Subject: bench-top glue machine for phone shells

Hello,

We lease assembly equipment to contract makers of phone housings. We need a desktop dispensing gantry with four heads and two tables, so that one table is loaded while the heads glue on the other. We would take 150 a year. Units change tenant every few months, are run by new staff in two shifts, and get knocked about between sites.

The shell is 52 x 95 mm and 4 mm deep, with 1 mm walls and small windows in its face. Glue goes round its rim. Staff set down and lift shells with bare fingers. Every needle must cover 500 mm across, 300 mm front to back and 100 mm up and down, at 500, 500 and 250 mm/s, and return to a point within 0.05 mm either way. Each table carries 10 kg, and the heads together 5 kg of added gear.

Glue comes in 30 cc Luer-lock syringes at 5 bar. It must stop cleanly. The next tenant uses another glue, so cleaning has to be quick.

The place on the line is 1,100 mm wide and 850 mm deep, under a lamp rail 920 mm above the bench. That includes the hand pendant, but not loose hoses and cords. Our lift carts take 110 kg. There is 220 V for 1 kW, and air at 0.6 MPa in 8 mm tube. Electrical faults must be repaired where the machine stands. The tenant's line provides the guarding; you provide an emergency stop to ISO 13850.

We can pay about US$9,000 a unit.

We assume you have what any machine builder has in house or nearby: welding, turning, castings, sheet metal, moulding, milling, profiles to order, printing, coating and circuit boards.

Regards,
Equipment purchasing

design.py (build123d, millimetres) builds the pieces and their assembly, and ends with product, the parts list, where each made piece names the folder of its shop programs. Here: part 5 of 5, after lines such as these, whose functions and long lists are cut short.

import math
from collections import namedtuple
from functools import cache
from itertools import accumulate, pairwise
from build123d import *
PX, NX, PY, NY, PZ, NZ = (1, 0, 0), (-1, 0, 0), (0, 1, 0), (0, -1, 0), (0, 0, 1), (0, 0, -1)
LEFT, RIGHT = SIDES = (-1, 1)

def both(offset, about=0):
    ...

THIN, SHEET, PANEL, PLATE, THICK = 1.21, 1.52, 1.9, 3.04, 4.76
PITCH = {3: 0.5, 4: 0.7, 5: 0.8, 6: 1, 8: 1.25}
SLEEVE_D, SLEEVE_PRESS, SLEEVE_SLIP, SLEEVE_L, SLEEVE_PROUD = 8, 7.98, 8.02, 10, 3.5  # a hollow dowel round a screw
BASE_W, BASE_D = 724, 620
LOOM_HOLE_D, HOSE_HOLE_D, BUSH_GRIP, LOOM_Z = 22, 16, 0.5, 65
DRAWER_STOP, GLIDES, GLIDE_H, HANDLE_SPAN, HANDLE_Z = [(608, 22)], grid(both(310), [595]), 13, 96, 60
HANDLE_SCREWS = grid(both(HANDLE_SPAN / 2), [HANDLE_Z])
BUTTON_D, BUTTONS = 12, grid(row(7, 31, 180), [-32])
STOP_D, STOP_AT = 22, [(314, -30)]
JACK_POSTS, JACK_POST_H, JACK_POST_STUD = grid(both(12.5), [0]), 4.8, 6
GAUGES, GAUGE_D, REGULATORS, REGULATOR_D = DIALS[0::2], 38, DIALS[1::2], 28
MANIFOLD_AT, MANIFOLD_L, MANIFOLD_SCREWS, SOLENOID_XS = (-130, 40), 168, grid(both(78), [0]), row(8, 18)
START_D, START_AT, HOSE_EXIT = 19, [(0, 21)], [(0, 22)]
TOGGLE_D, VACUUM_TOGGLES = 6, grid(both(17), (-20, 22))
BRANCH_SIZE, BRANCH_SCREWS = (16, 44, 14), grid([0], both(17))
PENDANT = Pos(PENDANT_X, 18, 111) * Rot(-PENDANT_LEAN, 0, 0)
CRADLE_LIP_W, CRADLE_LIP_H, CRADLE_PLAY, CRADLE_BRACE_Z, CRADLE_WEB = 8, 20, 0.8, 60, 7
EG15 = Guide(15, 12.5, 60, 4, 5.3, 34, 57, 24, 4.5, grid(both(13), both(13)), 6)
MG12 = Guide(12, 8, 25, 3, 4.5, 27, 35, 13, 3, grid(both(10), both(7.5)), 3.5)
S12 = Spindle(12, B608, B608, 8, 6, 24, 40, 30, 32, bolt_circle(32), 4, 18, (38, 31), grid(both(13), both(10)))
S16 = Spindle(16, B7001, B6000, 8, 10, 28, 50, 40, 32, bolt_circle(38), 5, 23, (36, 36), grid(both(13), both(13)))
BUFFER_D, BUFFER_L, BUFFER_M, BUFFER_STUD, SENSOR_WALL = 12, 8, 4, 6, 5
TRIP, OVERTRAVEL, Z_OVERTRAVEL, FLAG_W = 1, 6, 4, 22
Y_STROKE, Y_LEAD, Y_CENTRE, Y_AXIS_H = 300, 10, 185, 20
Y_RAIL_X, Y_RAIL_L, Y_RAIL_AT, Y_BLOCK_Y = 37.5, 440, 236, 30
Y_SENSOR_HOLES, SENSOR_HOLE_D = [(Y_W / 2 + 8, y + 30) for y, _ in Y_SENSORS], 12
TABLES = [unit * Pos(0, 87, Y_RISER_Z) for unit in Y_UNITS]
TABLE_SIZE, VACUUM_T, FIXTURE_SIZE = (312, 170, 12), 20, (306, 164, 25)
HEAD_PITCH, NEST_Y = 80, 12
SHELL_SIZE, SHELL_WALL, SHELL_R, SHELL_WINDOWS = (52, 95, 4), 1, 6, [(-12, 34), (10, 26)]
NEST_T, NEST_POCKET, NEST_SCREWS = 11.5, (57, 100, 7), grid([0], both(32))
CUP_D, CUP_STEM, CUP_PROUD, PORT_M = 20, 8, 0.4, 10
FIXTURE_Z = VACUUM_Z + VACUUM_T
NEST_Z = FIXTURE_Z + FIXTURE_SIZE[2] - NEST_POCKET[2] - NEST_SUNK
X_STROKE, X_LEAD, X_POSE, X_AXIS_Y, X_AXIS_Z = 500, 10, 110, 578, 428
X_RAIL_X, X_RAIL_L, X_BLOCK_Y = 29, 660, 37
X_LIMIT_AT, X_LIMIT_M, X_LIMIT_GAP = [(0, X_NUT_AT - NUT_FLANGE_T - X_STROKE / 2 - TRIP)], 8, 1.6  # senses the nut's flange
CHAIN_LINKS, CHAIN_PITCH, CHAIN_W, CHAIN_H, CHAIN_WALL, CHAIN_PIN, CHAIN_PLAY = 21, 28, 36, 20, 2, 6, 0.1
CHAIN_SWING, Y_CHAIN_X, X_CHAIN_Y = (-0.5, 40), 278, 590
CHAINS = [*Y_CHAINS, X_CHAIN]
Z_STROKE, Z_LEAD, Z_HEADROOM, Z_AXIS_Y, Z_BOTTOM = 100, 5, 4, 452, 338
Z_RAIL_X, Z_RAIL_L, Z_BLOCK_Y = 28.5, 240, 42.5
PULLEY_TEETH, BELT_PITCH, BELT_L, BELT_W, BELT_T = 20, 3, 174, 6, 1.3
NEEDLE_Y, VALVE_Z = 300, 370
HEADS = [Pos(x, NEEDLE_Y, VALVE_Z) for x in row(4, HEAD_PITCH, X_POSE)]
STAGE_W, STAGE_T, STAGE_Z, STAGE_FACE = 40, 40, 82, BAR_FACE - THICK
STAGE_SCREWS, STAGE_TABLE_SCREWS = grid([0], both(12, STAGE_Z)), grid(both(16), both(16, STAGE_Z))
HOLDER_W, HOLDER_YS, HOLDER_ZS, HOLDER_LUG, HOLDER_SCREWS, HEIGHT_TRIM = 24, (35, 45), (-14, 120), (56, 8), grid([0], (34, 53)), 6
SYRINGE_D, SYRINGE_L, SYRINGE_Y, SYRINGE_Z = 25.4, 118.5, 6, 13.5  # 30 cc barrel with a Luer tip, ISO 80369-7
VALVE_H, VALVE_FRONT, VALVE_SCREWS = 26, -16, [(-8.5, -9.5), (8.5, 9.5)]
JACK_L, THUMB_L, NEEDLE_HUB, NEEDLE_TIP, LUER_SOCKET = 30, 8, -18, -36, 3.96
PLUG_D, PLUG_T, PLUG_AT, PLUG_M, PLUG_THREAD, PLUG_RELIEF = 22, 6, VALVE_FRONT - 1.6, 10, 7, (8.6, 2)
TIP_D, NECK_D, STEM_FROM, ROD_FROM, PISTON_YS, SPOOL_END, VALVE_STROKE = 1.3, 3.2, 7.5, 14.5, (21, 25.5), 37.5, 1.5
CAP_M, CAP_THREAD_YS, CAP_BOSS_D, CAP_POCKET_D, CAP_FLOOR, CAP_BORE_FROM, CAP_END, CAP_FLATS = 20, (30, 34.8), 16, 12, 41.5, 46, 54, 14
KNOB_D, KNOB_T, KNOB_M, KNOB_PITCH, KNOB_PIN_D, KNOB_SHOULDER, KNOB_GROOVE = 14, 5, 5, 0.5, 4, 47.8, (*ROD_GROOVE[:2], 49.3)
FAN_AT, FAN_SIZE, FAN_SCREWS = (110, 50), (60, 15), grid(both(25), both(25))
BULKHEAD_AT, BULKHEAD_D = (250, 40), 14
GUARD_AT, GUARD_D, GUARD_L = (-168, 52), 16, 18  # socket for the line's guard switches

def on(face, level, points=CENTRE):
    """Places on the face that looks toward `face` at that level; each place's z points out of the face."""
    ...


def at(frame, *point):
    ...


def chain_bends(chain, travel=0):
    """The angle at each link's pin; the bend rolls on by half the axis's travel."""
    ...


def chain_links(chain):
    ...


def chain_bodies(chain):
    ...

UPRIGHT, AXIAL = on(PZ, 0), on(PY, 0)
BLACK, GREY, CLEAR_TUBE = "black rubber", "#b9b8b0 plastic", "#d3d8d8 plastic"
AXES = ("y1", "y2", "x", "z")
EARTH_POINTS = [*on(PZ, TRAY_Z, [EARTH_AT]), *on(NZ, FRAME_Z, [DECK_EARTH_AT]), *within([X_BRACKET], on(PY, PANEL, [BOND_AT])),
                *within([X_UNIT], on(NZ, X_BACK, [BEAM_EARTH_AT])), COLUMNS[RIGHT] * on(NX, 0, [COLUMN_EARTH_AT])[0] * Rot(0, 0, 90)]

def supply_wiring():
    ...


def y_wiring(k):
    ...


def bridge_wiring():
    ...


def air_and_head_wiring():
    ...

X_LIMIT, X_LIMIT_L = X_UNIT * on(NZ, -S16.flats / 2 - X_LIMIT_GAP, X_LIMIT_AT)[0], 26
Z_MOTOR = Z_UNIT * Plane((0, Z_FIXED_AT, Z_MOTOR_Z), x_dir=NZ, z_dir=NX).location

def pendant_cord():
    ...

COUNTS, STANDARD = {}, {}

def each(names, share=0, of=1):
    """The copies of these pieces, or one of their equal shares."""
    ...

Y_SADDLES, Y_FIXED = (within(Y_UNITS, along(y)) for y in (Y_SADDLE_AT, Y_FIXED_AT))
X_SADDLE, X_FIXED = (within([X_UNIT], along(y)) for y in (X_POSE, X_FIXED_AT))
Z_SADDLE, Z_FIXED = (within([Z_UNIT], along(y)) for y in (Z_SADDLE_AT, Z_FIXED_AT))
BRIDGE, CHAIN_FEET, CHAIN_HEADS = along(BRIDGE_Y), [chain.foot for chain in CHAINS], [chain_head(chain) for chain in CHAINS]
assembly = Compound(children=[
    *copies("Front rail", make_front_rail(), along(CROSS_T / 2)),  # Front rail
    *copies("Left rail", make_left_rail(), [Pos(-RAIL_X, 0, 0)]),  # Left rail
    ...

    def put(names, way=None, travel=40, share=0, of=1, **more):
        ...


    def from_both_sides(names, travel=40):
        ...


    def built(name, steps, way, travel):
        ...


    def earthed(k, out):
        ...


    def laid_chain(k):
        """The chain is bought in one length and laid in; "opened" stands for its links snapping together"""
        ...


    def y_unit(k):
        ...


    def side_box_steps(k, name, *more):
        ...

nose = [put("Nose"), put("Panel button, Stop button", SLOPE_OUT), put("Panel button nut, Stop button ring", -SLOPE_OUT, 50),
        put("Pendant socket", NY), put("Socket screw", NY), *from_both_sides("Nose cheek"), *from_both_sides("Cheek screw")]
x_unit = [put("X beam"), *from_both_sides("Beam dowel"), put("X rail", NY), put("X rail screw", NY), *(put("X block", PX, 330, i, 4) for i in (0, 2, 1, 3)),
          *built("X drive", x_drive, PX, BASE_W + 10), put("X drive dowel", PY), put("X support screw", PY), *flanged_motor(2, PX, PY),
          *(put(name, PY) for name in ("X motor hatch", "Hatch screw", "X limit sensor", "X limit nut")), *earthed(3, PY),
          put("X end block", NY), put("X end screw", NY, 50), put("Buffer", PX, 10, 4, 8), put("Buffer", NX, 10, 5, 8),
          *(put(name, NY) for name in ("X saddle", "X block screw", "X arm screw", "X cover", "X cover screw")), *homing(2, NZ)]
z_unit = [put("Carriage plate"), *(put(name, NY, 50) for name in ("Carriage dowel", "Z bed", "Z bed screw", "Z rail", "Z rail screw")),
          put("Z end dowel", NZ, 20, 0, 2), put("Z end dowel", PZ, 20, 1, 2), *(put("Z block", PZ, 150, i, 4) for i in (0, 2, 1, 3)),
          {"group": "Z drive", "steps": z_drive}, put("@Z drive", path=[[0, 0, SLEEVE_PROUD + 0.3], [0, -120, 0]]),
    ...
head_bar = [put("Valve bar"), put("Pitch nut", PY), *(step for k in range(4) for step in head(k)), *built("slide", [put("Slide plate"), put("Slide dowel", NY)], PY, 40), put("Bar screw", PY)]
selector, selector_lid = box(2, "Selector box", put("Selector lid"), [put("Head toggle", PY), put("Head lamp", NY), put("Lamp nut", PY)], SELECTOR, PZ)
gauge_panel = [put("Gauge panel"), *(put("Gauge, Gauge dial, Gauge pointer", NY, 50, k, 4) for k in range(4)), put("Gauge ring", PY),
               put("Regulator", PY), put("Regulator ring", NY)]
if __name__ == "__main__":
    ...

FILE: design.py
    gauge_beam = [put("Gauge beam"), put("Solenoid manifold", NY, 110), put("Manifold screw", PY), put("Hose bush", None, 0, 2, 3, path=[[0, 0, 30], [-40, 0, 0]]),
                  put("Loom bush", PZ, 10, 2, 3), *built("selector", selector, PZ, 20), put("Selector screw", NZ, 20), *selector_lid]
    drawer = [put("Drawer"), put("Standoff, Tray nut", NZ), put("Inlet nut, Filter nut", NY),
              put("Drawer glide", NZ), put("Glide screw", PZ), put("Drawer handle", PY), put("Handle screw", NY, 20),
              put("Servo drive, Power supply, Terminal block, Contactor, Safety relay, Mains filter, Vacuum ejector, Air inlet unit, Earth bar", PZ),
              *earthed(0, PZ), put("Unit screw", PZ, 80), put("IO board, Motion board", PZ), put("Board screw", PZ),
              put("Fan", NY), put("Fan screw, Mains inlet, Air bulkhead, Guard socket, Filter regulator", PY), put("Inlet screw, Filter screw", PY), put("Bulkhead nut, Guard nut", NY, 20)]
    # Screws on moving pieces and on rails go in with medium thread-locker, which has no step of its own
    order = [
        put("Front rail"), put("Left rail", NX), put("Deck bearer", PX), put("Frame screw", NX, 40, 0, 2),
        put("Right rail", PX), put("Frame screw", PX, 40, 1, 2), *side_box_steps(0, "Left box"), *side_box_steps(1, "Right box", put("Cradle nut", NX, 5)),
        put("Rail bush", PX, 10, 0, 4), put("Rail bush", NX, 10, 1, 4), put("Rail bush", PY, 10, 1, 2),
        put("Deck", PZ), put("Deck screw", PZ), *earthed(1, NZ), put("Ledge", NZ), put("Ledge screw, Foot", NZ), put("Sensor bush", PZ), put("Loom bush", PZ, 10, 0, 3), *y_unit(0), *y_unit(1),
        put("Vacuum plate", PZ), put("Vacuum fitting", PY, 15),
        *(put(name, PZ) for name in ("Vacuum plate screw", "Fixture dowel", "Fixture", "Fixture screw", "Nest", "Nest screw", "Suction cup")),
        *from_both_sides("Column dowel"), put("Left column", NX), put("Column screw", NX, 50, 0, 2), *built("X unit", x_unit, PX, 30), put("Beam screw", NX, 50, 0, 2),
        put("Right column", PX), put("Column screw, Beam screw", PX, 50, 1, 2), put("Loom bush", NX, 10, 1, 3), put("Duct cover", NY), *from_both_sides("Duct screw"), *earthed(4, NX),
        *built("Z unit", z_unit, NY, 160), put("Carriage screw", PY, 50), *laid_chain(2),
        *built("head bar", head_bar, NY, 60), put("Slide screw", NY, 20),
        *built("gauge beam", gauge_beam, PZ, 40), put("Gauge beam screw", PZ, 110), *from_both_sides("Gauge end cap"), *from_both_sides("End cap screw"),
        *built("gauge panel", gauge_panel, NY, 60), put("Gauge panel screw", NY),
        put("Nose post", NY), put("Nose post screw", NY), *built("nose", nose, NY, 40), *from_both_sides("Nose screw", 20),
        # The boards and the earth bar are wired while the drawer stands at its stops, and the drives when it is half way in.
        *built("drawer", drawer, PY, BASE_D), *from_both_sides("Drawer stop screw"), put("Rear screw", PY),
        put("Pendant cradle", PX), put("Cradle screw", PX),
        put("Pendant, Pendant screen, Pendant key, Pendant plug", path=[at(PENDANT, *move) - PENDANT.position for move in ((0, 0, CRADLE_LIP_H + 2), (0, -50, 0))]),
        put("Cord plug", NY), put("Cord ferrite", PZ), put("Syringe, Syringe adapter", PZ, 90), put("Thumb screw", NY), put("Needle", NZ, 15), put("Phone shell", PZ),
    ]

    # ============================================================ Pieces
    def made(names, material, finish, **more):
        return {name: {"folder": name.lower().replace(" ", "_"), "material": material, "finish": finish, **more} for name in names.split(", ")}

    def bought(what, finish, grams, *threads, **more):
        return {"bought": what, "finish": finish, "grams": grams, **({"threads": list(threads)} if threads else {}), **more}

    def female(places, d, depth, pitch=None):
        return [{"male": False, "d": d, "pitch": pitch or PITCH[d], "from": place.position, "to": at(place, 0, 0, -depth)} for place in places]

    def male(d, start, end, pitch=None, place=Location()):
        return {"male": True, "d": d, "pitch": pitch or PITCH[d], "from": at(place, 0, 0, start), "to": at(place, 0, 0, end)}

    def ring_nut(d, pitch, height, finish, grams):
        return bought(f"panel nut M{d}x{pitch}", finish, grams, *female(on(PZ, height), d, height, pitch))

    def block_threads(guide):
        return female(on(PZ, guide.height, guide.holes), guide.m, guide.thread)

    def joined(first, second, how):
        """Each copy of the first pieces to the copy of the second whose share it is."""
        many, few = each(first), each(second)
        return [[name, few[k * len(few) // len(many)], how] for k, name in enumerate(many)]

    MILLED, EXTRUDED, ALUMINIUM_SHEET, STEEL_SHEET, STAINLESS = "aluminium 6061-T6", "aluminium 6063-T6", "aluminium 5052-H32", "steel DC01", "stainless steel 303"
    SILVER, BASE_GREY, DARK, OFF_WHITE = "aluminium", "#83878c paint", "#2b2f36 paint", "#cdd1cf paint"
    SERVO_200 = "AC servo motor 60 mm 220 V 200 W 0.64 N m 3000 rpm with 17-bit encoder"
    SERVO_100 = "AC servo motor 40 mm 220 V 100 W 0.32 N m 3000 rpm with 17-bit encoder and 24 V brake"
    STAGE, GAUGE, TEACH = "two-axis micrometer stage 40 x 40, slide and lift, with locks", "panel pressure gauge 40 mm 1 MPa with push-in port", "teach pendant 5 V RS-232 with cord"
    pieces = {
        **STANDARD,
        **{name: {**STANDARD[name], "finish": "blackened steel"} for name in ("Gauge panel screw", "Column screw", "Beam screw", "Duct screw", "Hood screw", "Slide screw", "Holder screw", "Lid screw")},
        **{name: {**STANDARD[name], "material": "rubber FKM"} for name in ("Spool seal", "Rod seal", "Piston seal", "Face seal", "Knob seal")},
        **made("Left rail, Right rail, Deck", MILLED, BASE_GREY),
        **made("Front rail, Deck bearer, Nut housing, Y end plate, Y bearing block, Y rear plate, Y saddle, Table, Vacuum plate, X end block, X bearing block, X tail block, "
               "X nut arm, X saddle, Carriage plate, Z foot, Z head, Z cap, Z saddle, Slide plate, Valve bar, Head block, Holder, Syringe ring, "
               "Head plate, Z motor plate, Nose post", MILLED, SILVER),
        **made("Duct cover, Gauge beam, Y bed, X beam, X cover, Z bed", EXTRUDED, SILVER),
        **made("Left column, Right column", EXTRUDED, DARK),
        **made("Nose", EXTRUDED, "#8b9a9c paint"),
        **made("Nose cheek, Gauge end cap", ALUMINIUM_SHEET, BASE_GREY),
        **made("Gauge panel, Y cover, Y motor cover, Z cover, Bearing cap, X bearing cap, X motor hatch", ALUMINIUM_SHEET, SILVER),
        **made("Side box lid, Selector lid", ALUMINIUM_SHEET, "#14181d paint"),
        **made("Left box, Right box, Selector box", STEEL_SHEET, OFF_WHITE),
        **made("Motor hood", STEEL_SHEET, "#1550a8 paint"),
        **made("Pendant cradle", "structural steel S355", DARK),
        **made("Drawer, Ledge, Home flag, Y chain bracket, X chain bracket", STEEL_SHEET, "zinc steel"),
        **made("Fixture, Nest", "phenolic laminate", "#c2571f plastic"),
        **made("Valve body", STAINLESS, "stainless steel",
               threads=female(on(NY, VALVE_FRONT), PLUG_M, PLUG_THREAD, 1) + female(on(PY, HOLDER_YS[0]), CAP_M, HOLDER_YS[0] - CAP_THREAD_YS[0], 1)),
        **made("Valve plug", STAINLESS, "stainless steel", threads=[male(PLUG_M, PLUG_AT + PLUG_RELIEF[1], PLUG_AT + PLUG_THREAD, 1, AXIAL[0])]),
        **made("Valve cap", "brass C360", "brass",
               threads=[male(CAP_M, *CAP_THREAD_YS, 1, AXIAL[0]), *female(on(PY, CAP_BORE_FROM), KNOB_M, CAP_BORE_FROM - CAP_FLOOR, KNOB_PITCH)]),
        **made("Valve seat", "PTFE", "white plastic"),
        **made("Stroke knob", STAINLESS, "stainless steel", threads=[male(KNOB_M, CAP_FLOOR, KNOB_SHOULDER - KNOB_GROOVE[1], KNOB_PITCH, AXIAL[0])]),
        **made("Valve spool", STAINLESS, "stainless steel"),
        **made("Valve spring", "stainless steel 304", "stainless steel"),
        **made("IO board, Motion board", "FR4", "green plastic"),
        "Servo motor": bought(SERVO_200, "black paint", 780),
        "Servo shaft": bought(SERVO_200, "steel", 80),
        "Z motor": bought(SERVO_100, "black paint", 620),
        "Z motor shaft": bought(SERVO_100, "steel", 28),
        "Y rail": bought(f"linear guide EGH15CA x {Y_RAIL_L}", "steel", 560),
        "Y block": bought(f"linear guide EGH15CA x {Y_RAIL_L}", "steel", 150, *block_threads(EG15)),
        "X rail": bought(f"linear guide EGH15CA x {X_RAIL_L}", "steel", 800),
        "X block": bought(f"linear guide EGH15CA x {X_RAIL_L}", "steel", 150, *block_threads(EG15)),
        "Z rail": bought(f"linear guide MGN12C x {Z_RAIL_L}", "steel", 156),
        "Z block": bought(f"linear guide MGN12C x {Z_RAIL_L}", "steel", 34, *block_threads(MG12)),
        "Y ball screw": bought("ball screw 1210 C5 with machined ends", "steel", 380, male(8, -1, S12.lock, 1, AXIAL[0])),
        "Y ball nut": bought("ball screw 1210 C5 with machined ends", "steel", 150),
        "X ball screw": bought("ball screw 1610 C5 with machined ends", "steel", 880, male(12, -1, S16.lock, 1, AXIAL[0])),
        "X ball nut": bought("ball screw 1610 C5 with machined ends", "steel", 220),
        "Z ball screw": bought("ball screw 1205 C5 with machined ends", "steel", 230, male(8, -1, S12.lock, 1, AXIAL[0])),
        "Z ball nut": bought("ball screw 1205 C5 with machined ends", "steel", 150),
        "Fixed bearing inner": bought("angular contact ball bearing 708A 8x22x7, one of a matched DF pair, light preload, P5", "steel", 4),
        "Fixed bearing outer": bought("angular contact ball bearing 708A 8x22x7, one of a matched DF pair, light preload, P5", "steel", 8),
        "X fixed bearing inner": bought("angular contact ball bearing 7001A 12x28x8, one of a matched DF pair, light preload, P5", "steel", 7),
        "X fixed bearing outer": bought("angular contact ball bearing 7001A 12x28x8, one of a matched DF pair, light preload, P5", "steel", 14),
        "Tail bearing inner": {"bought": "BEARING 608"},
        "Tail bearing outer": {"bought": "BEARING 608"},
        "X tail bearing inner": {"bought": "BEARING 6000"},
        "X tail bearing outer": {"bought": "BEARING 6000"},
        "Locknut": bought("precision locknut M8x1", "blackened steel", 5, *female(on(PZ, S12.lock), 8, S12.lock, 1)),
        "X locknut": bought("precision locknut M12x1", "blackened steel", 10, *female(on(PZ, S16.lock), 12, S16.lock, 1)),
        "Y coupling": bought("disc coupling 32 mm with clamp hubs, bores 6 and 14", "aluminium", 55),
        "X coupling": bought("disc coupling 32 mm with clamp hubs, bores 10 and 14", "aluminium", 55),
        "Screw pulley": bought("timing pulley HTD 3M 20 teeth without flanges, with clamp hub, bore 6", "aluminium", 10),
        "Motor pulley": bought("timing pulley HTD 3M 20 teeth with clamp hub, bore 8", "aluminium", 9),
        "Z belt": bought(f"timing belt HTD {BELT_L}-3M-{BELT_W}", "black rubber", 3, material="rubber CR"),
        "Buffer": bought(f"polyurethane buffer {BUFFER_D} x {BUFFER_L} with M{BUFFER_M} stud", "#d9a520 plastic", 2, male(BUFFER_M, 0, -BUFFER_STUD)),
        **dict.fromkeys(("Home sensor", "Limit sensor"), bought("flat inductive proximity sensor 24 V NPN normally closed, 4 mm range", "black plastic", 12)),
        "X limit sensor": bought("inductive proximity sensor M8x1 24 V NPN normally closed, 2.5 mm range", "chrome", 10, male(X_LIMIT_M, 0, X_LIMIT_L, 1)),
        "X limit nut": ring_nut(X_LIMIT_M, 1, 3, "chrome", 2),
        **dict.fromkeys(("Beam dowel", "Z end dowel"), bought(f"hollow dowel {SLEEVE_D} x {SLEEVE_L}", "steel", 1.4)),
        "Chain link": bought("drag chain link 16 x 28, R40", "black plastic", 7, material="PA6"),
        **dict.fromkeys(("Chain foot", "Chain head"), bought("drag chain end link 16 x 28", "black plastic", 7, material="PA6")),

        "Stage base": bought(STAGE, "aluminium", 85, *female(on(PY, STAGE_FACE, STAGE_SCREWS), 4, 8)),
        "Stage middle": bought(STAGE, "aluminium", 110),
        "Stage table": bought(STAGE, "aluminium", 35, *female(on(NY, STAGE_FACE - STAGE_T, STAGE_TABLE_SCREWS), 3, 7)),
        "Stage lock": bought(STAGE, "#8a2a1c paint", 2),
        "Pitch nut": bought("square nut M4 DIN 557", "zinc steel", 0.9, *female(on(NZ, 0), 4, 3.2)),
        "Syringe": bought("30 cc Luer-lock syringe barrel with air adapter", "#dde2e6 plastic", 12, material="PP"),
        "Syringe adapter": bought("30 cc Luer-lock syringe barrel with air adapter", "#12805a plastic", 8, material="acetal (POM)"),
        "Needle": bought("Luer-lock dispensing needle 20 G", "#d08a5c plastic", 1, material="PP"),
        "Luer inlet": bought("female Luer-lock adapter M5", "#d0a07c plastic", 1, male(5, 0, -3.5)),
        "Luer outlet": bought("male Luer-lock adapter M5", "stainless steel", 2, male(5, 0, -3.5)),
        "Flow control": bought("swivel throttle elbow M5 for 4 mm tube", "chrome", 9, male(5, 0, -3.5)),
        "Vacuum fitting": bought("push-in fitting M10x1 for 4 mm tube", "chrome", 9, male(PORT_M, 0, -7, 1)),
        "Thumb screw": bought(f"thumb screw M4x{THUMB_L}", "black plastic", 3, male(4, 0, -THUMB_L)),
        "Jack screw": bought(f"knurled screw M4x{JACK_L}", "stainless steel", 11, male(4, 0, -JACK_L)),
        "Suction cup": bought("silicone suction cup 20 mm on an M5 stem", "black rubber", 8, male(5, 0, -3.5), material="silicone"),
        "Phone shell": bought("phone shell, the workpiece", "stainless steel", 12, prop=True),
        "Foot": bought("rubber machine foot 22 x 12 with M8 stud", "black rubber", 14, male(8, 0, 14)),
        "Gauge": bought(GAUGE, "chrome", 55, male(GAUGE_D, 0, -22, 1.5)),
        "Gauge dial": bought(GAUGE, "white paint", 3),
        "Gauge pointer": bought(GAUGE, "black paint", 0.2),
        "Gauge ring": ring_nut(GAUGE_D, 1.5, 6, "black plastic", 4),
        "Regulator": bought("relieving panel air regulator 0.05 to 0.7 MPa with back-flow check and push-in ports", "#a3a7a8 plastic", 160, male(REGULATOR_D, -PANEL, 5, 1)),
        "Regulator ring": ring_nut(REGULATOR_D, 1, 4, "#a3a7a8 plastic", 2),
        "Solenoid manifold": bought("manifold with eight 3/2 solenoid valves 24 V 2.5 W and push-in ports", "aluminium", 700, *female(on(PY, 0, MANIFOLD_SCREWS), 4, 9)),
        "Panel button": bought("push button 12 mm 24 V 1 A", "chrome", 8, male(BUTTON_D, 0, -12, 0.75)),
        "Panel button nut": ring_nut(BUTTON_D, 0.75, 2.5, "chrome", 1),
        "Stop button": bought("emergency stop button 22 mm, latching, two NC contacts 24 V 3 A", "#d22630 plastic", 30, male(STOP_D, 0, -12, 1)),
        "Stop button ring": ring_nut(STOP_D, 1, 5, "black plastic", 2),
        "Start button": bought("push button 19 mm 24 V 2 A", "black plastic", 18, male(START_D, 0, -12, 1)),
        "Start button ring": ring_nut(START_D, 1, 4, "black plastic", 1),
        "Vacuum toggle": bought("miniature 3/2 toggle air valve with push-in ports", "chrome", 22, male(TOGGLE_D, -SHEET, 7, 0.75)),
        "Vacuum branch": bought("push-in distributor, one 6 mm tube to four of 4 mm", "black plastic", 14, *female(on(NZ, 0, BRANCH_SCREWS), 3, 6)),
        "Head toggle": bought("two-pole toggle switch 24 V 3 A", "chrome", 5, male(TOGGLE_D, -SHEET, 7, 0.75)),
        "Head lamp": bought("panel indicator lamp 6 mm 24 V 0.2 W", "#35604a plastic", 2, male(TOGGLE_D, 0, -12, 0.75)),
        "Toggle nut": ring_nut(TOGGLE_D, 0.75, 2.5, "chrome", 1),
        "Lamp nut": ring_nut(TOGGLE_D, 0.75, 2.5, "chrome", 1),
        "Pendant": bought(TEACH, "#24272c plastic", 300),
        "Pendant screen": bought(TEACH, "#8d9394 plastic", 25),
        "Pendant key": bought(TEACH, "#c9d8de plastic", 0.3),
        "Pendant plug": bought(TEACH, GREY, 20),
        "Pendant socket": bought("D-sub 9 panel socket", "steel", 8),
        "Socket screw": bought("D-sub jack post, M3 stud and 4-40 UNC socket", "steel", 1, male(3, 0, -JACK_POST_STUD)),
        "Cord plug": bought("D-sub 9 cable plug with hood", GREY, 20),
        "Cord ferrite": bought("clip-on ferrite bead for 5 mm cord", GREY, 22),
        "Servo drive": bought("AC servo drive 220 V 200 W, 1.6 A rated, 5.8 A peak, with dynamic brake and brake output", "#33373c plastic", 780),
        "Power supply": bought("power supply 220 V to 24 V 6.5 A 150 W", "zinc steel", 480),
        "Terminal block": bought("terminal block 250 V 20 A", "#9a9c98 plastic", 60),
        "Contactor": bought("contactor 220 V 12 A with mirror contact, coil 24 V", "#d8d8d0 plastic", 230),
        "Safety relay": bought("two-channel safety relay 24 V with manual reset", "#e3b81e plastic", 190),
        "Mains filter": bought("mains filter 250 V 10 A", "zinc steel", 180),
        "Mains inlet": bought("IEC C14 inlet with switch and fuse 250 V 10 A", "black plastic", 35),
        "Fan": bought("fan 60 x 15 24 V 2 W", "black plastic", 40, *female(on(NZ, 0, FAN_SCREWS), 4, FAN_SIZE[1])),
        "Vacuum ejector": bought("vacuum ejector with 24 V 1 W solenoid, filter, vacuum switch and push-in ports", "#d8d8d0 plastic", 110),
        "Air inlet unit": bought("3/2 dump valve 24 V 2 W with pressure switch and push-in distributor", "aluminium", 190),
        "Filter regulator": bought("air filter regulator 0.05 to 0.85 MPa with gauge, drain, bracket and push-in ports", "aluminium", 220),
        "Drawer handle": bought(f"bow handle {HANDLE_SPAN} mm, M4", "aluminium", 40, *female(on(NY, 0, HANDLE_SCREWS), 4, 10)),
        "Drawer glide": bought(f"nylon glide 20 x {GLIDE_H} with M4 insert", "black plastic", 5, *female(UPRIGHT, 4, 9), material="PA6"),
        "Earth bar": bought("earth terminal bar, 12 ways of 4 mm2", "brass", 130, material="brass"),
        "Earth washer": bought("serrated lock washer M4 DIN 6798 A", "zinc steel", 0.2),
        "Air bulkhead": bought("bulkhead union for 8 mm tube", "chrome", 22, male(BULKHEAD_D, 0, -17, 1)),
        "Earth lug": bought("toothed crimp ring terminal M4 for a 2.5 mm2 earth wire", "brass", 1.5, material="brass"),
        **dict.fromkeys(("Hose bush", "Box bush"), bought(f"push-in cable grommet {HOSE_HOLE_D} mm", "black rubber", 0.6, material="rubber EPDM")),
        **dict.fromkeys(("Loom bush", "Rail bush"), bought(f"push-in cable grommet {LOOM_HOLE_D} mm", "black rubber", 0.8, material="rubber EPDM")),
        "Sensor bush": bought(f"push-in cable grommet {SENSOR_HOLE_D} mm", "black rubber", 0.4, material="rubber EPDM"),
        "Bulkhead nut": ring_nut(BULKHEAD_D, 1, 4, "chrome", 3),
        "Guard socket": bought("M12 panel socket, 5 poles, with M16x1.5 mounting thread", "chrome", 20, male(GUARD_D, 0, -GUARD_L, 1.5)),
        "Guard nut": ring_nut(GUARD_D, 1.5, 4, "chrome", 4),
    }

    # ============================================================ Motion
    def small_screw_body(k):
        return each("Fixed bearing inner, Tail bearing inner, Locknut", k, 3)

    def small_nut_body(k, axis):
        return each("Nut housing, Nut screw", k, 3) + each("Home flag, Flag screw", axis, 4)

    TABLE_PIECES = ("Y block, Y ball nut, Y saddle, Y block screw, Y housing screw, Table, Table dowel, Table screw, Vacuum plate, Vacuum plate screw, Vacuum fitting, Fixture dowel, "
                    "Fixture, Fixture screw, Nest, Nest screw, Suction cup, Y chain bracket, Y chain bracket screw")
    bodies = {
        "frame": ["Deck-1"],
        "table 1": each(TABLE_PIECES, 0, 2) + small_nut_body(0, 0) + each("Phone shell"),
        "table 2": each(TABLE_PIECES, 1, 2) + small_nut_body(1, 1),
        **{f"y{k + 1} screw": each("Y ball screw, Y coupling", k, 2) + each("Servo shaft", k, 3) + small_screw_body(k) for k in (0, 1)},
        "x screw": each("X ball screw, X coupling, X fixed bearing inner, X tail bearing inner, X locknut") + ["Servo shaft-3"],
        "carriage": each("X block, X ball nut, X nut arm, X nut screw, X saddle, X block screw, X arm screw, X chain bracket, X chain bracket screw, "
                         "Carriage plate, Carriage dowel, Carriage screw, Z bed, Z end dowel, Z bed screw, Z rail, Z rail screw, Z head, Z head screw, Z foot, Z foot screw, Z motor, Z motor screw, "
                         "Z motor plate, Tension washer, Tension bolt, Bond nut, Z belt, Z cap, Z cap screw, Motor hood, Hood screw, Z cover, Z cover screw")
                    + each("Fixed bearing outer, Tail bearing outer, Bearing cap, Bearing cap screw, Limit sensor, Limit screw", 2, 3)
                    + each("Earth lug, Earth washer, Earth screw", 2, len(EARTH_POINTS))
                    + each("Home flag, Flag screw", 2, 4) + each("Home sensor, Sensor screw, Buffer", 3, 4),
        "z screw": each("Z ball screw, Screw pulley") + small_screw_body(2),
        "z rotor": each("Z motor shaft, Motor pulley"),
        "head": each("Z block, Z ball nut, Z saddle, Z block screw, Z housing screw, Slide plate, Slide dowel, Slide screw, Valve bar, Bar screw, Stage base, Stage middle, Stage table, "
                     "Stage lock, Stage screw, Head plate, Guide pin, Pitch screw, Pitch nut, Head block, Head block screw, Flow control, Holder, Holder washer, Holder screw, Jack screw, "
                     "Syringe ring, Ring screw, Thumb screw, Syringe, Syringe adapter, Valve body, Valve seat, Valve cap, Valve plug, Valve screw, Valve spring, Face seal, Luer inlet, Luer outlet, Needle")
                + small_nut_body(2, 3),
        **{f"spool {k + 1}": each("Valve spool, Spool seal, Rod seal, Piston seal", k, 4) for k in range(4)},
        **{f"knob {k + 1}": each("Stroke knob, Knob seal", k, 4) for k in range(4)},
    }
    for k, chain in enumerate(CHAINS):
        bodies[chain.moves] += each("Chain head, Chain head screw, Chain nut", k, 3)
    link_bodies = [body for chain in CHAINS for body in chain_bodies(chain)[1:-1]]
    bodies |= {body: [link] for body, link in zip(link_bodies, each("Chain link")) if body != "frame"}

    Slide = namedtuple("Slide", "name on moves frame range overtravel lead screw nut saddle motor torque speed")
    SLIDES = [
        Slide("y1", "frame", "table 1", Y_SADDLES[0], [0, Y_STROKE], OVERTRAVEL, Y_LEAD, "Y ball screw-1", "Y ball nut-1", "Y saddle-1", ["Servo motor-1", "Servo shaft-1"], 0.64, 500),
        Slide("y2", "frame", "table 2", Y_SADDLES[1], [0, Y_STROKE], OVERTRAVEL, Y_LEAD, "Y ball screw-2", "Y ball nut-2", "Y saddle-2", ["Servo motor-2", "Servo shaft-2"], 0.64, 500),
        Slide("x", "frame", "carriage", X_SADDLE[0], both(X_STROKE / 2, -X_POSE), OVERTRAVEL, X_LEAD, "X ball screw-1", "X ball nut-1", "X saddle-1", ["Servo motor-3", "Servo shaft-3"], 0.64, 500),
        Slide("z", "carriage", "head", Z_SADDLE[0], [Z_HEADROOM - Z_STROKE, Z_HEADROOM], Z_OVERTRAVEL, Z_LEAD, "Z ball screw-1", "Z ball nut-1", "Z saddle-1", ["Z motor-1", "Z motor shaft-1"], 0.32, 250),
    ]
    SCREW_EFFICIENCY, VALVES = 0.85, [f"valve {k + 1}" for k in range(4)]

    def axis_of(frame):
        return {"at": frame.position, "axis": at(frame, 0, 1, 0) - frame.position}

    def thrust(slide):
        return round(2000 * math.pi * slide.torque * SCREW_EFFICIENCY / slide.lead)

    def glue_four_shells(k):
        """Table k comes under the needles, they trace the rims of its nests, and it returns."""
        table, rim_x, rim_y = AXES[k], both(SHELL_SIZE[0] / 2 - 3, SIDES[k] * Y_CENTRE - X_POSE), both(SHELL_SIZE[1] / 2 - 3, NEEDLE_Y - TABLES[k].position.Y - NEST_Y)
        down = at(TABLES[k], 0, 0, NEST_Z + NEST_T + SHELL_WALL + 0.5).Z - VALVE_Z - NEEDLE_TIP
        return [({"x": rim_x[0], table: rim_y[0]}, 1), ({"z": down}, 0.5), (dict.fromkeys(VALVES, VALVE_STROKE), 0.1),
                *((move, 0.35) for move in ({table: rim_y[1]}, {"x": rim_x[1]}, {table: rim_y[0]}, {"x": rim_x[0]})),
                ({"z": 0, **dict.fromkeys(VALVES, 0)}, 0.5), ({table: 0}, 0.5)]

    def chain_hinges(chain):
        names, links, bends = chain_bodies(chain), chain_links(chain), chain_bends(chain)
        return [{"name": names[k], "type": "hinge", "on": names[k - 1], "moves": names[k], "at": links[k].position, "axis": at(links[k], *PX) - links[k].position,
                 "range": [limit - bends[k] for limit in CHAIN_SWING], "limp": True} for k in range(chain.still, CHAIN_LINKS - 1)]

    def rolled(chain, travel):
        hinges = list(zip(chain_bodies(chain), chain_bends(chain, travel), chain_bends(chain)))[chain.still + 1:-2]
        return {name: bend - drawn for name, bend, drawn in hinges}

    def with_chains(moves):
        now, show = dict.fromkeys([*AXES, *VALVES], 0), []
        for move, seconds in moves:
            chains = [chain for chain in CHAINS if chain.axis in move]
            steps = max([math.ceil(abs(move[chain.axis] - now[chain.axis]) / CHAIN_PITCH) for chain in chains], default=1)
            for k in range(1, steps + 1):
                pose = {name: now[name] + (end - now[name]) * math.sin(math.pi / 2 * k / steps) ** 2 for name, end in move.items()}
                for chain in chains:
                    pose |= rolled(chain, pose[chain.axis])
                show.append({"move": pose, "seconds": seconds / steps, "steady": steps > 1})
            now |= move
        return show

    product = {
        "name": "Four-head twin-table dispensing gantry",
        "yearly": 150,
        "pieces": pieces,
        "bodies": bodies,
        "joins": [
            *joined("Column dowel", "Left rail, Right rail", "press"), *joined("Y bed dowel", "Deck", "press"), *joined("Fixture dowel", "Vacuum plate", "press"),
            *joined("Y drive dowel", "Y bed", "press"), *joined("Table dowel", "Table", "press"), *joined("Beam dowel, X drive dowel", "X beam", "press"),
            *joined("Carriage dowel", "Carriage plate", "press"), *joined("Z end dowel", "Z bed", "press"), *joined("Slide dowel", "Slide plate", "press"),
            *joined("Guide pin", "Head plate", "press"), *joined("Valve seat", "Valve body", "press"),
            # Clinch nuts and standoffs are pressed until the sheet flows into their undercut
            *joined("Lid nut", "Left box, Right box, Selector box", "press"), *joined("Box nut", "Left box, Right box, Selector box", "press"),
            *joined("Cradle nut", "Right box", "press"), *joined("Standoff, Tray nut, Inlet nut, Filter nut", "Drawer", "press"),
            *joined("Chain nut", "Y chain bracket, X chain bracket", "press"), *joined("Bond nut", "X chain bracket", "press"),
            *joined("Hose bush", "Left box, Right box, Gauge beam", "press"), *joined("Loom bush", "Deck, Right column, Gauge beam", "press"),
            *joined("Box bush", "Left box, Right box, Selector box", "press"), *joined("Sensor bush", "Deck", "press"),
            *joined("Rail bush", "Left rail, Right rail, Front rail, Front rail", "press"),
            *joined("Tail bearing inner", "Y ball screw, Z ball screw", "press"), *joined("X tail bearing inner", "X ball screw", "press"), *joined("Gauge pointer", "Gauge", "press"),
            # The hubs' slits and clamp screws are not drawn
            *joined("Y coupling, X coupling", "Y ball screw, X ball screw", "clamp"), *joined("Y coupling, X coupling", "Servo shaft", "clamp"),
            *joined("Screw pulley, Motor pulley", "Z ball screw, Z motor shaft", "clamp"),
            *joined("Needle", "Luer outlet", "press"), *joined("Syringe", "Luer inlet", "press"),
            *joined("Cord plug", "Pendant socket", "press"),
            *([*pair, "linked"] for k, chain in enumerate(CHAINS) for pair in pairwise(each("Chain foot, Chain link", k, 3)[:chain.still])),
            *([shell, nest, "rests"] for shell, nest in zip(each("Phone shell"), each("Nest"))), *joined("Pendant", "Pendant cradle", "rests"),
        ],
        # Set once and clamped, and so drawn without a joint: each head's pitch (20 mm), holder height (6 mm) and two micrometers, and the belt's tension
        # Buttons, toggles, regulator knobs, gauge hands and the fan move inside their bought units and are drawn still
        "joints": [
            *({"name": s.name, "type": "slide", "on": s.on, "moves": s.moves, **axis_of(s.frame), "range": s.range} for s in SLIDES),
            *({"name": f"{s.name} screw", "type": "hinge", "on": s.on, "moves": f"{s.name} screw", **axis_of(s.frame)} for s in SLIDES),
            {"name": "z rotor", "type": "hinge", "on": "carriage", "moves": "z rotor", "at": Z_MOTOR.position, "axis": PZ},
            *({"name": name, "type": "slide", "on": "head", "moves": f"spool {k + 1}", "at": HEADS[k].position, "axis": PY, "range": [0, VALVE_STROKE]} for k, name in enumerate(VALVES)),
            *({"name": f"stroke {k}", "type": "screw", "on": "head", "moves": f"knob {k}", "at": place.position, "axis": NY, "pitch": KNOB_PITCH,
               "range": [360 * travel / KNOB_PITCH for travel in (CAP_FLOOR - CAP_BORE_FROM, VALVE_STROKE)], "comes_out": True,
               "holds_by": [f"Knob seal-{k}", f"Valve cap-{k}"]} for k, place in enumerate(HEADS, 1)),
            *(hinge for chain in CHAINS for hinge in chain_hinges(chain)),  # the moulded stops that give the links this range are not drawn
        ],
        "loops": [{"between": chain_bodies(chain)[-2:], "at": pin.position, "axis": at(pin, *PX) - pin.position} for chain, pin in zip(CHAINS, CHAIN_HEADS)],
        "stops": [
            *({"joint": s.name, "at": end + side * s.overtravel, "between": [s.saddle, stop]}
              for k, s in enumerate(SLIDES) for side, end, stop in zip(SIDES, s.range, each("Buffer", k, 4)[::2])),
            *({"joint": name, "at": end, "between": [f"Valve spool-{k + 1}", f"{stop}-{k + 1}"]} for k, name in enumerate(VALVES) for end, stop in ((0, "Valve seat"), (VALVE_STROKE, "Stroke knob"))),
        ],
        "couples": [
            *({"follows": f"{s.name} screw", "drive": s.name, "ratio": -360 / s.lead, "between": [s.screw, s.nut], "unit": True} for s in SLIDES),
            {"follows": "z rotor", "drive": "z screw", "between": ["Motor pulley-1", "Screw pulley-1"], "belt": "Z belt-1"},  # the teeth of belt and pulleys are not drawn
        ],
        "drives": [{"joint": s.name, "by": s.motor, "rated": thrust(s), "peak": 3 * thrust(s), "speed": s.speed, "brake": s.name == "z"} for s in SLIDES],
        "tools": [{"on": "Valve bar-1", "at": [X_POSE, NEEDLE_Y, VALVE_Z + NEEDLE_TIP], "payload_kg": 5},
                  *({"on": name, "at": at(table, 0, 0, FIXTURE_Z + FIXTURE_SIZE[2]), "payload_kg": 10} for name, table in zip(each("Fixture"), TABLES))],
        "springs": [{"copy": f"Valve spring-{k + 1}", "from": ["head", at(place, 0, CAP_FLOOR, 0)], "to": [f"spool {k + 1}", at(place, 0, PISTON_YS[1], 0)]}
                    for k, place in enumerate(HEADS)],
        # 220 V, 10 A: inlet with switch and fuse > filter > terminal block > 24 V supply, and > two contactors in series > four servo drives (1.6 A each, 5.8 A peak), in 1 mm2.
        # 24 V, 6.5 A: supply > I/O board (3 A fuse) > fan, sensors, ejectors, safety relay, and over the link to the motion board (5 V 1 A for it and the pendant, 3.3 V for logic).
        # Safe 24 V, 1.5 A: safety relay > both contactor coils and the dump valve, and > I/O board for the Z brake, the eight solenoids and the drives' enable inputs.
        # The stop button opens the relay; the contactors' mirror contacts lie in its reset loop, so that a welded one bars a restart.
        # The guard socket lies in series with the stop button in both of the relay's channels, so that an empty socket keeps it open.
        # Y1, Y2, X, Z: each motor (three phases and earth) and encoder has its own lead to its own drive, and each drive a step and direction lead to the motion board.
        # The Z drive's own brake output releases the brake through the I/O board, without firmware; on a trip its dynamic brake holds the head until the brake is on.
        # The Y leads drop through the deck; those of X hang behind the bridge; those of Z, with brake, sensors and earth bond, take the right column and the X chain.
        # I/O inputs: four home and four limit sensors, two vacuum switches, the pressure switch, two start buttons, four head toggles, the safety relay's monitor.
        # Motion board inputs: six panel buttons and the pendant; the seventh button resets the safety relay. Valve and selector looms rise with the air line in the left column.
        # Earth, 2.5 mm2, one wire a terminal: inlet > earth bar > filter, supply, four drives, and lugs on bare metal of drawer, deck, right column, X beam and carriage.
        # Air: filter regulator (0.6 MPa) > bulkhead > dump valve > two ejectors > distributors > toggles > cups, and > manifold. There four solenoids > throttles > valve pistons,
        # and four > regulators with gauges > syringes. A head toggle's second pole works that syringe's solenoid: off, or at a stop, the barrel is vented and the dose stays set.
        # Wires branch without their splices, and cables end without plugs or ties
        "cables": [*supply_wiring(), *y_wiring(0), *y_wiring(1), *bridge_wiring(), *air_and_head_wiring(), pendant_cord()],
        "order": order,
        "show": with_chains([*glue_four_shells(0), *glue_four_shells(1), ({"x": 0}, 0.3)]),
        "carries": [{"on": [name], "newtons": 100} for name in each("Fixture")],
        "spec": {
            "grams": 90000,
            "volts": 220, "watts": 1000,
            "flows": [{"of": "glue", "bar": 5, "in": at(HEADS[0], 0, SYRINGE_Y, VALVE_H / 2), "out": at(HEADS[0], 0, 0, -VALVE_H / 2 - 4),
                       "open": {"valve 1": VALVE_STROKE}, "shut": {"valve 1": 0}, "bore": 0.6}],
        },
    }
